To: drive design
Subject: kick-off, feed screw for the benchtop router

Our small CNC router needs a ball screw with a flanged nut to drive one axis. Its users cut wood, plastics and aluminium, and need a feed with little play that a small stepper can drive. We plan 20,000 a year, at a works cost of about 40 euros.

**What it must do**
- Travel: at least 170 mm.
- Rapid feed: 4.5 m/min with the motor at 1,000 rpm.
- Working thrust: 1.5 kN, for no more than 1.6 N m at the shaft.
- Life: 500 km of travel at working thrust.
- Crash: 5 kN either way, with a factor of at least 2 on the track's static rating.
- Axial play: 0.05 mm at most. Travel error: 0.05 mm at most over the stroke.
- Direction: clockwise, seen from the motor, sends the carriage away from the motor.

**What it must fit**
- Shaft: 330 mm overall at most. Whole screw: 0.65 kg at most, as it rides on the gantry.
- Motor end: coupling seat 10 h7 x 15, then a fixed bearing unit on a journal 12 h6 x 39, whose first 14 mm carry an M12 x 1 lock nut thread.
- Far end: bearing 6000 on a journal 10 h6 x 11, with a DIN 471 circlip.
- Carriage housing: bore 28 H7, flange to DIN 69051 form B (48 across, 40 across flats, 10 thick, six M5 screws on a 38 circle), bolted to the motor-side face. The nut may be 48 mm long at most.
- An M6 grease nipple in the flange's rim, midway between two screws.

**Surroundings**
Indoor workshop, 10 to 40 °C. The machine has a cover over the screw, but chips that get past it must not reach the balls. The carriage's guides take all side loads. Limit switches end the travel, and the motor holds position. Greasing is by hand gun.

Processes and suppliers are open.

# The design

**1. Lead and hand come from the motor**

At 1,000 rpm, 4.5 m/min needs a lead of at least 4.5 mm. Taking an efficiency of 0.9, the torque limit allows at most 2π × 0.9 × 1,600 / 1,500 = 6.0 mm. I choose 5 mm, single start. Working torque is then 1,500 × 5 / (2π × 0.9) = 1,330 N mm.

A right-hand screw turned clockwise would draw the carriage toward the motor. This one must send it away, so the thread is left-hand. The nut and shaft won't mate with right-hand ones of the same size.

**2. A 16 mm shaft fits between the journal and the housing**

With 3.175 mm balls on a 16.6 mm circle, the groove's root is 13.4 mm across and the crest 16 mm.
- A 14 mm shaft with the same groove has a root of 11.4 mm. The groove would cut into the 12 mm journal.
- A 20 mm shaft moves the ball circle to 20.6 mm. The return channel's roof then reaches a radius of 13.5 mm, which leaves at most 0.4 mm of metal below the barrel's surface. The screw also gains about 0.15 kg, which takes it past its mass limit.

The ends take 15 + 39 + 11 = 65 mm. A 300 mm shaft leaves 235 mm of groove, and less a 42 mm nut that is 193 mm of travel. The 23 mm beyond the target gives the limit switches room.

**3. The balls must return inside a 28 mm bore**

A return hole drilled along the nut would be about 3.4 mm wide. Between the groove's root and the barrel's surface there is 4.0 mm, so the two walls would share 0.6 mm. That is too thin.

I use deflectors instead. Each sits in a window across one land of the nut's groove, lifts the balls over the shaft's crest and drops them one lead back. The ball centres rise 1.5 mm, so a ball clears the crest by 9.8 − 1.59 − 8.0 = 0.21 mm. The deflector's top, at radius 13.6 mm, stays below the barrel.

**4. Three circuits**

I take ratings of 7.65 kN dynamic and 13.2 kN static for three circuits, to be confirmed by test.
- Life is (7.65 / 1.5)³ = 133 million turns, or 660 km.
- The crash factor is 13.2 / 5 = 2.6.
- Two circuits would give about 5.4 kN dynamic and 8.8 kN static: 230 km and a factor of 1.8. Both fail.
- A fourth circuit isn't needed, and would add a deflector, 17 balls and about 5 mm of nut.

The circuits stand 120° apart, so their unloaded stretches don't line up. Each holds 17 balls. About three quarters of a turn carries load, at one ball every 22°, so some 37 of the 51 balls work at once.

**5. A track with little play, without thread grinding**

Each groove is a gothic arch of two 1.7 mm arcs, 0.535 of the ball's diameter. The balls touch at 42° and carry thrust both ways, with 0.03 mm of axial play. Two preloaded nuts would remove the play, but they don't fit in 48 mm and would add a second nut body. Picking the balls' size group for each nut holds the play instead.

The cost aim also rules out grinding both threads, and that settles the steels:
- **Shaft:** bearing steel 100Cr6. The groove is chased on ground bar and induction hardened about 2 mm deep, which reaches below the 1.3 mm groove. The ends stay soft, and their journals are ground to size afterwards. Rolling the groove would be faster at this volume, but our shop has no dies for it.
- **Nut:** nitriding steel 31CrMoV9, chased while quenched and tempered, then nitrided. Carburising needs a later quench, which would distort the groove and call for thread grinding.

Chasing leaves feed marks about 0.01 mm high, more than the play on one flank. Both tracks must therefore be polished before the balls go in.

**6. Easing the balls in and out of load**

A ball that met a window's sharp edge would chip it. At each window, two lead-ins carry the channel's 1.7 mm section on into the nut's groove, so load comes on gradually. Their unused ends seat two lugs on the deflector, which line up its mouths and stop it moving outward. Epoxy fixes the deflector and seals the window.

At 60,000 a year, deflectors are metal injection moulded in 42CrMo4. Milling an S-shaped channel in each one would work against the cost aim. Moulding asks for a channel open toward the shaft, tapered sides and a blunt foot.

**7. Keeping chips out and grease in**

A PA6 wiper sits in a recess at each end of the nut. A rib follows the shaft's groove with about 0.25 mm of clearance, so it adds no drag. The rib is under one turn, so it draws straight from an injection mould. An M2.5 set screw locks each wiper.

The grease port lies between two flange holes, with 1.5 mm of wall to each. From it a 2 mm passage slants past the wiper's recess into the groove.

**Bought parts**
- 51 balls, 3.175 mm, from one size group per nut
- 2 set screws, ISO 4026 M2.5 x 2.5

**Making**
- Shaft: chase the groove, turn the ends from the crests, harden, straighten, grind the journals, polish the track.
- Nut: turn and chase, mill the flats and windows, drill and tap, grind the lead-ins, nitride, grind the pilot and flange seat, polish the track.
- Deflector: mould, sinter on a round setter, harden, tumble.
- Wiper: mould.

**Assembly**
1. Wet each deflector's sides with epoxy, bring it in through the bore and push it outward until its lugs seat. Let it cure.
2. Grease the track and lay 17 balls in each circuit, held by a sleeve.
3. Put a wiper in each recess.
4. Screw the shaft in, short end first, from the flange side. It pushes the sleeve out and turns the wipers into step.
5. Fit the set screws with thread locker.
6. Run the full stroke; check play and drag.

**Check against the brief**
- Travel 170 mm: met, 193 mm.
- Rapid feed 4.5 m/min: met, 5 m/min at 1,000 rpm.
- Torque 1.6 N m: to be tested; 1.33 N m calculated, plus a little idle drag.
- Life 500 km: to be tested; 660 km calculated. The nitrided case is thin, so the test must prove it too.
- Crash factor 2: to be tested; 2.6 on the static rating taken. At 5 kN the thrust shoulder, about 49 mm² after the groove runs out through it, sees 102 MPa, and somewhat more where the bearing's collar is chamfered. Pulling the other way, the lock thread's core of 91 mm² sees 55 MPa. Each flange screw takes 0.83 kN.
- Play 0.05 mm: to be tested on every nut; designed at 0.03 mm.
- Travel error 0.05 mm: to be tested. Hardening can change the shaft's lead, and no later step corrects it. The change must be measured on trial shafts and the chased lead set to offset it. Warming from 20 to 40 °C also lengthens 170 mm of shaft by about 0.04 mm, so the router's designers must say at what temperature the limit holds.
- Workshop at 10 to 40 °C: no trouble for the steels and PA6; grease and epoxy grades are still to be chosen for it.
- Direction: met, left-hand.
- Length 330 mm, nut 48 mm, mass 0.65 kg: met, at 300 mm, 42 mm and 0.545 kg.
- Bearing, coupling, housing and nipple interfaces: met, with a 10 x 15 mm seat, 12 x 39 and 10 x 11 mm journals, a 28 g6 pilot, a 48/40 x 10 mm flange with six 5.5 mm holes on a 38 mm circle, and an M6 port.
- Chips: not met yet. The wipers are gap seals, so dust that gets past the machine's cover and is finer than the gap can reach the balls. Before release, contact wipers must replace them and keep router dust out in a test, with the shaft torque still within its limit. The model still has the gap seals.
- Cost 40 euros: not costed. The works cost must be worked out before release, with bought-in rolled shafts compared with chased ones. Served by moulded deflectors and wipers, ball selection and no thread grinding.

Still open: there are no end stops, and a nut run off the shaft spills its balls. For service it comes off only onto a sleeve. The router's designers must confirm that the limit switches and bearing units keep the nut on the shaft, and say whether we supply the sleeve.

design.py (build123d, millimetres) builds the pieces and their assembly, and ends with product, the parts list, where each made piece names the folder of its shop programs. Its other words: bodies: what moves as one, the first standing still; joins: how the copies of a body hold; joints: a tree, each at 0 in the pose drawn; order: each copy with the way it comes from, and how far; show: about six seconds of the product at work; stands: false if it is held, hung or bolted down; mounted: what a wall, door or bench holds; comes_out: pulls right out; part_of: the larger machine; yearly: how many are made in a year; spec: the ratings, loads, sizes and flows of such a product; lead: screwed in along its way.

FILE: design.py
"""Left-hand ball screw 16 x 5, 300 long, with a flanged nut of three ball circuits. Each piece lies about Z, with +X upward in the product."""
from math import cos, hypot, pi, radians, sin, sqrt

from build123d import *


# Ball track
LEAD = 5
HAND = -1  # single start, left-hand: it is not interchangeable with the right-hand screw of this size
BALL_D = 3.175
PITCH_R = 8.3  # ball centres
ARCH_R = 1.7  # gothic arch, 0.535 of the ball
CONTACT, END_PLAY = 42, 0.03  # contact angle once the nut's axial play is taken up; it rises to 47 at the static rating
SKEW = hypot(1, LEAD / (2 * pi * PITCH_R))  # the groove is so much wider in a section through the axis than square across
ARCH_BACK = (ARCH_R - BALL_D / 2) * cos(radians(CONTACT))  # each arc's centre lies behind and beside the ball's
ARCH_ASIDE = (ARCH_R - BALL_D / 2) * sin(radians(CONTACT)) - END_PLAY / 4
FLANK, EDGE_R = 71, 0.3  # the arch ends this far round, beyond the contact patch at the static rating, in a rounded edge that the balls climb
BREAK, HOLE_BREAK = 0.5, 0.3  # chamfers
RATED, STATIC = 7650, 13200  # dynamic and static load ratings in N
WORKING, STROKE = 1500, 190  # a router's thrust in N, and its travel
MOTOR, TORQUE_LIMIT = 1900, 0.89  # N mm of a NEMA 23 stepper, and the most N mm that the screw may ask for each N

# Shaft: screw end for a BK12 fixed unit, and a journal for the 6000 bearing of a BF12 unit
SHAFT_D, SHAFT_L = 16, 300
SEAT_D, SEAT_L = 10, 15  # coupling seat, h7
FIXED_D, FIXED_L = 12, 39  # h6, with its lock nut thread
LOCK_L, LOCK_PITCH = 14, 1  # M12 x 1
FLOAT_D, FLOAT_L = 10, 11  # h6
CLIP_D, CLIP_W, CLIP_AT = 9.6, 1.15, 8  # groove for a DIN 471 circlip 10, from the shoulder
CENTRE_D = 3  # 60 degree centre hole in the driven end
CENTRE_L = CENTRE_D * cos(radians(30))
GROOVE_FROM, GROOVE_TO = SEAT_L + FIXED_L, SHAFT_L - FLOAT_L
THRUST_D, SHOULDER_D = 15, 14  # shoulder faces at the fixed and the floating end
LOCK_LEAD_IN = 0.7
NECK_W, NECK_H = 1.2, 0.15  # grinding reliefs at both bearing shoulders
RING_GROOVES = [(FIXED_D - 2 * NECK_H, GROOVE_FROM - NECK_W, NECK_W),  # diameter, from, width
                (FLOAT_D - 2 * NECK_H, GROOVE_TO, NECK_W), (CLIP_D, GROOVE_TO + CLIP_AT, CLIP_W)]

# Nut: DIN 69051 form B flange
NUT_AT, NUT_L = 200, 42
FLANGE_D, FLANGE_T, FLATS = 48, 10, 40
PILOT_D, PILOT_L, BARREL_D = 28, 10, 27.8  # pilot g6
RELIEF_D, RELIEF_W, ROOT_R = 26.8, 1.5, 0.5  # grinding relief under the flange
BOLT_D, BOLT_CIRCLE = 5.5, 38
BOLT_ANGLES = [side + step for side in (90, 270) for step in (-45, 0, 45)]
BORE_D = 17.2
PORT_D, PORT_ANGLE = 6, 90 - HAND * 22.5  # M6 grease port
PORT_THREAD, PORT_CORE, PORT_DEPTH = 6.5, 5, 9
PASSAGE_D, PASSAGE_SLANT = 2, 15  # drilled through the port, past the wiper's recess and into the groove
RECESS_D = 22.5
RECESS_L = 5
SET_D, SET_L, SET_IN = 2.5, 2.5, 3  # M2.5 set screws that lock the wipers
SET_Z = (SET_IN, NUT_L - SET_IN)

# Circuits: each window lies across one land of the nut's groove, a third of a turn from the last
CIRCUITS = 3
WINDOW_L, WINDOW_W, WINDOW_SLANT = 13, 5.5, 34
WINDOW_Z, WINDOW_ANGLE = 17, 20
WINDOWS = [(WINDOW_Z + i * LEAD * (1 + 1 / CIRCUITS), WINDOW_ANGLE + HAND * i * 360 / CIRCUITS) for i in range(CIRCUITS)]
GROOVE_Z = WINDOW_Z - LEAD / 2 - HAND * LEAD * WINDOW_ANGLE / 360  # where the nut's groove passes +X
BALLS, BALL_GAP = 17, 0.01  # in one circuit
# Lead-ins: the channel's section goes on into the nut's groove along an off-centre circle, so that the balls meet no edge and take load gradually
LEAD_IN_R, LEAD_IN_TILT, LEAD_IN_AT = 6.5, 7, 38  # it crosses the ball circle so many degrees from the window's middle, just past its end

# Deflector
DEFLECTOR_TOP, DEFLECTOR_BREAK = 13.6, 0.4
DEFLECTOR_PLAY, DRAFT = 0.06, 0.5  # bond line for the epoxy that fixes and seals it in its window
GATE_D, GATE_RING_D, GATE_RING_H = 1.6, 3, 0.2
DEFLECTOR_UNDER, DEFLECTOR_FOOT = 8.2, 7.2  # its underside's radius, and the flat that blunts both ends
MOUTH, LIFT = 35, 1.5  # a ball leaves the groove so many degrees before the middle, and rises so far
CHANNEL_R, CHANNEL_WALL, CHANNEL_DRAFT = 1.7, 2.4, 4
LUG_R, LUG_ANGLE = CHANNEL_R - 0.01, 10

# Wiper
WIPER_D, WIPER_BORE = RECESS_D - 0.2, SHAFT_D + 0.5  # a gap seal, about 0.25 clear of the shaft
WIPER_L = 4.5
RIB_R, RIB_ROOT, RIB_TURN = 1.35, 0.6, 340  # the rib is under one turn, so that it draws from the mould
WIPER_Z = (RECESS_L - WIPER_L / 2, NUT_L - RECESS_L + WIPER_L / 2)


def helix(radius, degrees=360):
    """The track's helix, rising from +X at z = 0."""
    return Helix(LEAD, LEAD * degrees / 360, radius, lefthand=HAND < 0, mode=Mode.PRIVATE)


def flank(angle, radius=ARCH_R):
    """A point of the arch as (depth from the ball circle, half width)."""
    return radius * cos(radians(angle)) - ARCH_BACK, (radius * sin(radians(angle)) - ARCH_ASIDE) * SKEW


def groove_section(way):
    """Gothic arch with rounded edges, as (radius, z); way is -1 into the shaft, 1 into the nut."""
    def arch(angle, radius=ARCH_R):
        depth, half = flank(angle, radius)
        return Vector(PITCH_R + way * depth, half)

    apex = (PITCH_R + way * (sqrt(ARCH_R**2 - ARCH_ASIDE**2) - ARCH_BACK), 0)
    lip = arch(FLANK, ARCH_R + EDGE_R) - Vector(way * EDGE_R, 0)
    with BuildSketch(mode=Mode.PRIVATE) as section:
        with BuildLine():
            ThreePointArc(apex, arch(CONTACT), arch(FLANK))
            RadiusArc(arch(FLANK), lip, way * EDGE_R)
            Polyline(lip, (PITCH_R - way, lip.Y), (PITCH_R - way, 0))
            mirror(about=Plane.XZ)
        make_face()
    return section.sketch


def cut_groove(way, through, start, end):
    """Cuts the helical groove that passes +X at z = through, turn by turn, from start to end."""
    turn = sweep(Plane.XZ * groove_section(way), helix(PITCH_R), is_frenet=True, mode=Mode.PRIVATE)
    first = start - LEAD / 2 - (start - LEAD / 2 - through) % LEAD
    with Locations(*[(0, 0, first + i * LEAD) for i in range(int((end + LEAD / 2 - first) / LEAD) + 1)]):
        add(turn, mode=Mode.SUBTRACT)


def ball_centre(angle):
    """A ball's way through the deflector that stands on +X: out of one groove, over the shaft's crest, into the next."""
    t = min(max((angle + MOUTH) / (2 * MOUTH), 0), 1)
    over = pi * t * t * (3 - 2 * t)
    radius = PITCH_R + LIFT * sin(over)
    return Vector(radius * cos(radians(angle)), radius * sin(radians(angle)), HAND * LEAD * (angle / 360 + cos(over) / 2))


def circuit():
    """Ball centres of one closed circuit, each way round from the ball on the crest."""
    angles = [0]
    for step in range(1800):
        if (ball_centre(step / 10) - ball_centre(angles[-1])).length > BALL_D + BALL_GAP:
            angles.append(step / 10)
    return [ball_centre(angle) for angle in sorted({side * a for a in angles for side in (1, -1)}, key=abs)][:BALLS]


def radial(z, angle, radius=0):
    """The plane whose normal points out from the axis, with x round the nut."""
    return Plane(Rot(0, 0, angle) * Plane.YZ.offset(radius).location * Pos(0, z))


def lead_in(side):
    """Centre of the lead-in's circle beside the window that stands on +X; side is 1 above the window, -1 below."""
    frame = Plane(Rot(HAND * LEAD_IN_TILT, 0, 0))
    crossing = frame.to_local_coords(ball_centre(-HAND * side * LEAD_IN_AT))
    return frame.location * Pos(crossing.X - sqrt(LEAD_IN_R**2 - crossing.Y**2), 0, crossing.Z)


def passage():
    """The plane square to the grease passage, half way down the port."""
    return Plane(radial(FLANGE_T / 2, PORT_ANGLE, (FLANGE_D - PORT_DEPTH) / 2).location * Rot(PASSAGE_SLANT, 0, 0))


def make_shaft():
    seat, fixed, thrust, outer, shoulder, free = (d / 2 for d in (SEAT_D, FIXED_D, THRUST_D, SHAFT_D, SHOULDER_D, FLOAT_D))
    with BuildPart() as shaft:
        with BuildSketch(Plane.XZ):
            Polygon((0, CENTRE_L), (CENTRE_D / 2, 0), (seat - BREAK, 0), (seat, BREAK), (seat, SEAT_L),
                    (fixed - LOCK_LEAD_IN, SEAT_L), (fixed, SEAT_L + LOCK_LEAD_IN), (fixed, GROOVE_FROM),
                    (thrust, GROOVE_FROM), (outer, GROOVE_FROM + outer - thrust), (outer, GROOVE_TO - outer + shoulder), (shoulder, GROOVE_TO),
                    (free, GROOVE_TO), (free, SHAFT_L - BREAK), (free - BREAK, SHAFT_L), (0, SHAFT_L), align=None)
            for d, z, width in RING_GROOVES:
                with Locations((d / 2, z)):
                    Rectangle(BREAK, width, align=Align.MIN, mode=Mode.SUBTRACT)
        revolve(axis=Axis.Z)
        cut_groove(-1, NUT_AT + GROOVE_Z, GROOVE_FROM, GROOVE_TO)  # rolled in the trade, chased here
    return shaft.part


def make_nut():
    flange, pilot, barrel, relief, recess, bore = (d / 2 for d in (FLANGE_D, PILOT_D, BARREL_D, RELIEF_D, RECESS_D, BORE_D))
    with BuildPart() as nut:
        with BuildSketch(Plane.XZ) as section:
            Polygon((recess, 0), (flange, 0), (flange, FLANGE_T), (relief, FLANGE_T), (relief, FLANGE_T + RELIEF_W), (pilot, FLANGE_T + RELIEF_W),
                    (pilot, FLANGE_T + PILOT_L), (barrel, FLANGE_T + PILOT_L + BREAK), (barrel, NUT_L), (recess, NUT_L),
                    (recess, NUT_L - RECESS_L), (bore, NUT_L - RECESS_L), (bore, RECESS_L), (recess, RECESS_L), align=None)
            chamfer([v for v in section.vertices() if v.X == flange or (v.X, v.Y) == (barrel, NUT_L)], BREAK)
            fillet([v for v in section.vertices() if v.X in (relief, recess) and 0 < v.Y < NUT_L], ROOT_R)
        revolve(axis=Axis.Z)
        cut_groove(1, GROOVE_Z, RECESS_L, NUT_L - RECESS_L)
        with BuildSketch():  # flats and bolt holes
            with PolarLocations(FLATS / 2, 2):
                Rectangle(FLANGE_T, FLANGE_D, align=(Align.MIN, Align.CENTER))
            with Locations(*[Rot(0, 0, angle) * Pos(BOLT_CIRCLE / 2, 0) for angle in BOLT_ANGLES]):
                Circle(BOLT_D / 2)
        extrude(amount=FLANGE_T, mode=Mode.SUBTRACT)
        chamfer([e for e in nut.edges(Select.LAST).filter_by(GeomType.CIRCLE) if abs(e.radius - BOLT_D / 2) < 0.01], HOLE_BREAK)
        for z, angle in WINDOWS:
            with BuildSketch(radial(z, angle)):
                SlotOverall(WINDOW_L, WINDOW_W, rotation=-HAND * WINDOW_SLANT)
            extrude(amount=PILOT_D, mode=Mode.SUBTRACT)
            with Locations(*[Pos(0, 0, z) * Rot(0, 0, angle) * lead_in(side) for side in (1, -1)]):
                Torus(LEAD_IN_R, CHANNEL_R, rotation=(0, 0, 180), mode=Mode.SUBTRACT)
        with Locations(radial(FLANGE_T / 2, PORT_ANGLE, flange)):  # grease port
            CounterSinkHole(PORT_D / 2, PORT_D / 2 + BREAK, PORT_THREAD, 90)
            Hole(PORT_CORE / 2, PORT_DEPTH)
        with BuildSketch(passage()):
            Circle(PASSAGE_D / 2)
        extrude(amount=-bore * 2, mode=Mode.SUBTRACT)
        with BuildSketch(*[radial(z, 0) for z in SET_Z]):
            Circle(SET_D / 2)
        extrude(amount=flange, mode=Mode.SUBTRACT)
    return nut.part


def deflector_plug():
    """The deflector before its channel is cut: an oblong plug with two lugs, which seat in the empty ends of the lead-ins and so line up its mouths."""
    with BuildPart() as plug:
        with BuildSketch(radial(0, 0, DEFLECTOR_FOOT)):
            SlotOverall(WINDOW_L - DEFLECTOR_PLAY, WINDOW_W - DEFLECTOR_PLAY, rotation=-HAND * WINDOW_SLANT)
        extrude(amount=DEFLECTOR_TOP, taper=DRAFT)
        Cylinder(DEFLECTOR_TOP, WINDOW_L, rotation=(0, 0, 180), mode=Mode.INTERSECT)
        chamfer(plug.faces().sort_by(Axis.X)[-1].edges(), DEFLECTOR_BREAK)
        for side in (1, -1):
            seat = lead_in(side) * Rot(0, 0, side * HAND * LUG_ANGLE) * Pos(LEAD_IN_R, 0)
            with Locations(Pos(seat.position) * Rot(0, -90, 0)):
                Sphere(LUG_R)
                Cylinder(LUG_R, LUG_R, align=(Align.CENTER, Align.CENTER, Align.MIN))
        Cylinder(DEFLECTOR_UNDER, WINDOW_L, rotation=(0, 0, 180), mode=Mode.SUBTRACT)
        with BuildSketch(radial(0, 0, DEFLECTOR_TOP - GATE_RING_H)):  # ring round the gate
            Circle(GATE_RING_D / 2)
            Circle(GATE_D / 2, mode=Mode.SUBTRACT)
        extrude(amount=1, mode=Mode.SUBTRACT)
    return plug.part


def return_channel():
    """The S-shaped channel: a U, open toward the shaft, lofted along the balls' way."""
    with BuildSketch(mode=Mode.PRIVATE) as section:
        with BuildLine():
            roof = CenterArc((0, 0), CHANNEL_R, CHANNEL_DRAFT, 180 - 2 * CHANNEL_DRAFT)
            Polyline(roof @ 1, roof @ 1 + CHANNEL_WALL * (roof % 1), roof @ 0 - CHANNEL_WALL * (roof % 0), roof @ 0)
        make_face()
    stations = []
    for angle in range(-MOUTH - 20, MOUTH + 21, 5):
        ahead = ball_centre(angle + 0.1) - ball_centre(angle - 0.1)
        stations.append(Plane(ball_centre(angle), x_dir=Vector(1, 0, 0).cross(ahead), z_dir=ahead) * section.face())
    return loft(stations, mode=Mode.PRIVATE)


def make_deflector():
    with BuildPart() as deflector:
        add(deflector_plug())
        add(return_channel(), mode=Mode.SUBTRACT)
    return deflector.part


def along_rib(section):
    """A section (radius, z) swept along the wiper's rib, whose middle passes +X at z = 0."""
    return Rot(0, 0, -HAND * RIB_TURN / 2) * Pos(0, 0, -LEAD * RIB_TURN / 720) * sweep(Plane.XZ * section, helix(PITCH_R, RIB_TURN), is_frenet=True, mode=Mode.PRIVATE)


def make_wiper():
    with BuildSketch() as section:  # half round, its root rounded over the groove's edges
        with Locations((PITCH_R, 0)):
            Circle(RIB_R)
            Rectangle(2 * RIB_R, WIPER_L, align=(Align.MIN, Align.CENTER))
        fillet(section.vertices().sort_by_distance((PITCH_R, 0))[:2], RIB_ROOT)
    rib = along_rib(section.sketch)
    with BuildPart() as wiper:
        ring = Cylinder(WIPER_D / 2, WIPER_L)
        Hole(WIPER_BORE / 2)
        chamfer(wiper.edges().group_by(Axis.Z)[0].sort_by(SortBy.LENGTH)[-1], BREAK)  # clears the recess's root
        add(rib & ring)
    return wiper.part


def make_ball():
    return Sphere(BALL_D / 2)


def make_set_screw():
    """ISO 4026, flat point."""
    with BuildPart() as screw:
        Cylinder(SET_D / 2, SET_L, align=(Align.CENTER, Align.CENTER, Align.MAX))
        chamfer(screw.edges().sort_by(Axis.Z)[0], 0.3)
        with BuildSketch():
            RegularPolygon(SET_D / 4, 6, major_radius=False)
        extrude(amount=-0.4 * SET_L, mode=Mode.SUBTRACT)
    return screw.part


HEIGHT = FLATS / 2
SHAFT_PLACE = Plane((0, 0, HEIGHT), x_dir=(0, 0, 1), z_dir=(1, 0, 0)).location
NUT_PLACE = SHAFT_PLACE * Pos(0, 0, NUT_AT)
DEFLECTOR_PLACES = [NUT_PLACE * Pos(0, 0, z) * Rot(0, 0, angle) for z, angle in WINDOWS]
BALL_PLACES = [place * Pos(centre) for place in DEFLECTOR_PLACES for centre in circuit()]
WIPER_PLACES = [NUT_PLACE * Pos(0, 0, z) * Rot(0, 0, HAND * 360 * (z - GROOVE_Z) / LEAD) * Rot(flip, 0, 0) for z, flip in zip(WIPER_Z, (180, 0))]

if __name__ == "__main__":
    deflector, wiper, ball, set_screw = make_deflector(), make_wiper(), make_ball(), make_set_screw()
    assembly = Compound(children=[
        SHAFT_PLACE * make_shaft(),  # Screw shaft-1
        NUT_PLACE * make_nut(),  # Nut body-1
        *[place * deflector for place in DEFLECTOR_PLACES],  # Deflector
        *[place * ball for place in BALL_PLACES],  # Ball
        *[place * wiper for place in WIPER_PLACES],  # Wiper
        *[NUT_PLACE * radial(z, 0, WIPER_D / 2 + SET_L).location * set_screw for z in SET_Z],  # Set screw
    ])


def through_bore(inward):
    """The way out of a piece that is fitted from inside the nut: toward the axis, then along the bore."""
    return [list(inward), [NUT_L, 0, 0]]


TURNS = sorted(HAND * 360 * (NUT_AT - z) / LEAD for z in (GROOVE_FROM, GROOVE_TO - NUT_L))  # degrees, to each end of the groove
NUT_COPIES = ["Nut body-1", "Wiper-1", "Wiper-2", "Set screw-1", "Set screw-2",
              *[f"Deflector-{i + 1}" for i in range(CIRCUITS)], *[f"Ball-{i + 1}" for i in range(CIRCUITS * BALLS)]]

product = {
    "name": "Ball screw 16 x 5, left-hand, with flanged nut",
    "yearly": 20000,
    "part_of": "feed axis of a CNC router",
    "pieces": {
        "Screw shaft": {"folder": "screw_shaft", "material": "bearing steel 100Cr6", "finish": "polished steel"},
        # The trade carburises 20CrMo and thread-grinds it; with no thread grinder the nut is nitrided, which leaves its groove true
        "Nut body": {"folder": "nut_body", "material": "nitriding steel 31CrMoV9", "finish": "polished steel"},
        "Deflector": {"folder": "deflector", "material": "alloy steel 42CrMo4", "finish": "steel"},
        "Wiper": {"folder": "wiper", "material": "PA6", "finish": "#e8e6dc plastic"},
        "Ball": {"bought": f"BALL {BALL_D}"},  # the size group is picked for each nut, for 0.05 axial play at most
        "Set screw": {"bought": f"ISO4026 M{SET_D}x{SET_L}", "finish": "blackened steel"},
    },
    "bodies": {"nut": NUT_COPIES, "shaft": ["Screw shaft-1"]},  # the balls roll round their circuits
    "joins": [[f"Deflector-{i + 1}", "Nut body-1", "glue"] for i in range(CIRCUITS)],
    # Seen from the nut: in the machine the shaft turns in its bearings and the nut travels with the carriage
    "joints": [{"name": "drive", "type": "screw", "on": "nut", "moves": "shaft", "at": [NUT_AT, 0, HEIGHT], "axis": [1, 0, 0], "pitch": HAND * LEAD,
                "range": TURNS, "comes_out": True}],  # no end stops and no self-locking: the machine's limits and motor hold it
    "order": [
        {"put": ["Nut body-1"]},
        *[{"put": [f"Deflector-{i + 1}"], "path": through_bore(-Plane(place).x_dir * 9)} for i, place in enumerate(DEFLECTOR_PLACES)],
        # Grease and a loading sleeve hold the balls until the shaft pushes the sleeve out
        *[{"put": [f"Ball-{i + 1}"], "path": through_bore((0, -place.position.Y, HEIGHT - place.position.Z))} for i, place in enumerate(BALL_PLACES)],
        {"put": ["Wiper-1"], "from": [-1, 0, 0], "travel": 10},
        {"put": ["Wiper-2"], "from": [1, 0, 0], "travel": 10},  # both go in at any angle, and the shaft turns them into step
        {"put": ["Screw shaft-1"], "from": [-1, 0, 0], "travel": SHAFT_L - NUT_AT + LEAD, "lead": HAND * LEAD, "at": [0, 0, HEIGHT]},
        {"put": ["Set screw-1", "Set screw-2"], "from": [0, 0, 1], "travel": 15},  # with thread locker, their tips bedded in the nylon
    ],
    "show": [{"move": {"drive": HAND * 360 * 20}, "seconds": 3, "steady": True}, {"move": {"drive": 0}, "seconds": 3, "steady": True}],
    "stands": False,
    "mounted": ["Nut body-1"],  # bolted to the carriage; two bearing units also carry the shaft
    "spec": {
        "size": [SHAFT_L, FLANGE_D, FLATS], "grams": 545,
        "mates": [["Nut body-1", "ball nut 16"], ["Nut body-1", f"M{PORT_D}"], ["Screw shaft-1", "screw end 12"],
                  ["Screw shaft-1", "shaft seat 6000", [GROOVE_TO, 0, HEIGHT], [1, 0, 0]]],
        "work": [{"drive": "drive", "by": "motor", "out": "drive", "travel": 360 * STROKE / LEAD, "newtons": thrust * LEAD / (2 * pi), "rated": torque}
                 for thrust, torque in ((WORKING, MOTOR), (RATED, RATED * TORQUE_LIMIT))],
        "loads": [{"on": "Screw shaft-1", "newtons": STATIC, "way": [way, 0, 0], "at": [SHAFT_L, 0, HEIGHT]} for way in (1, -1)],
    },
}
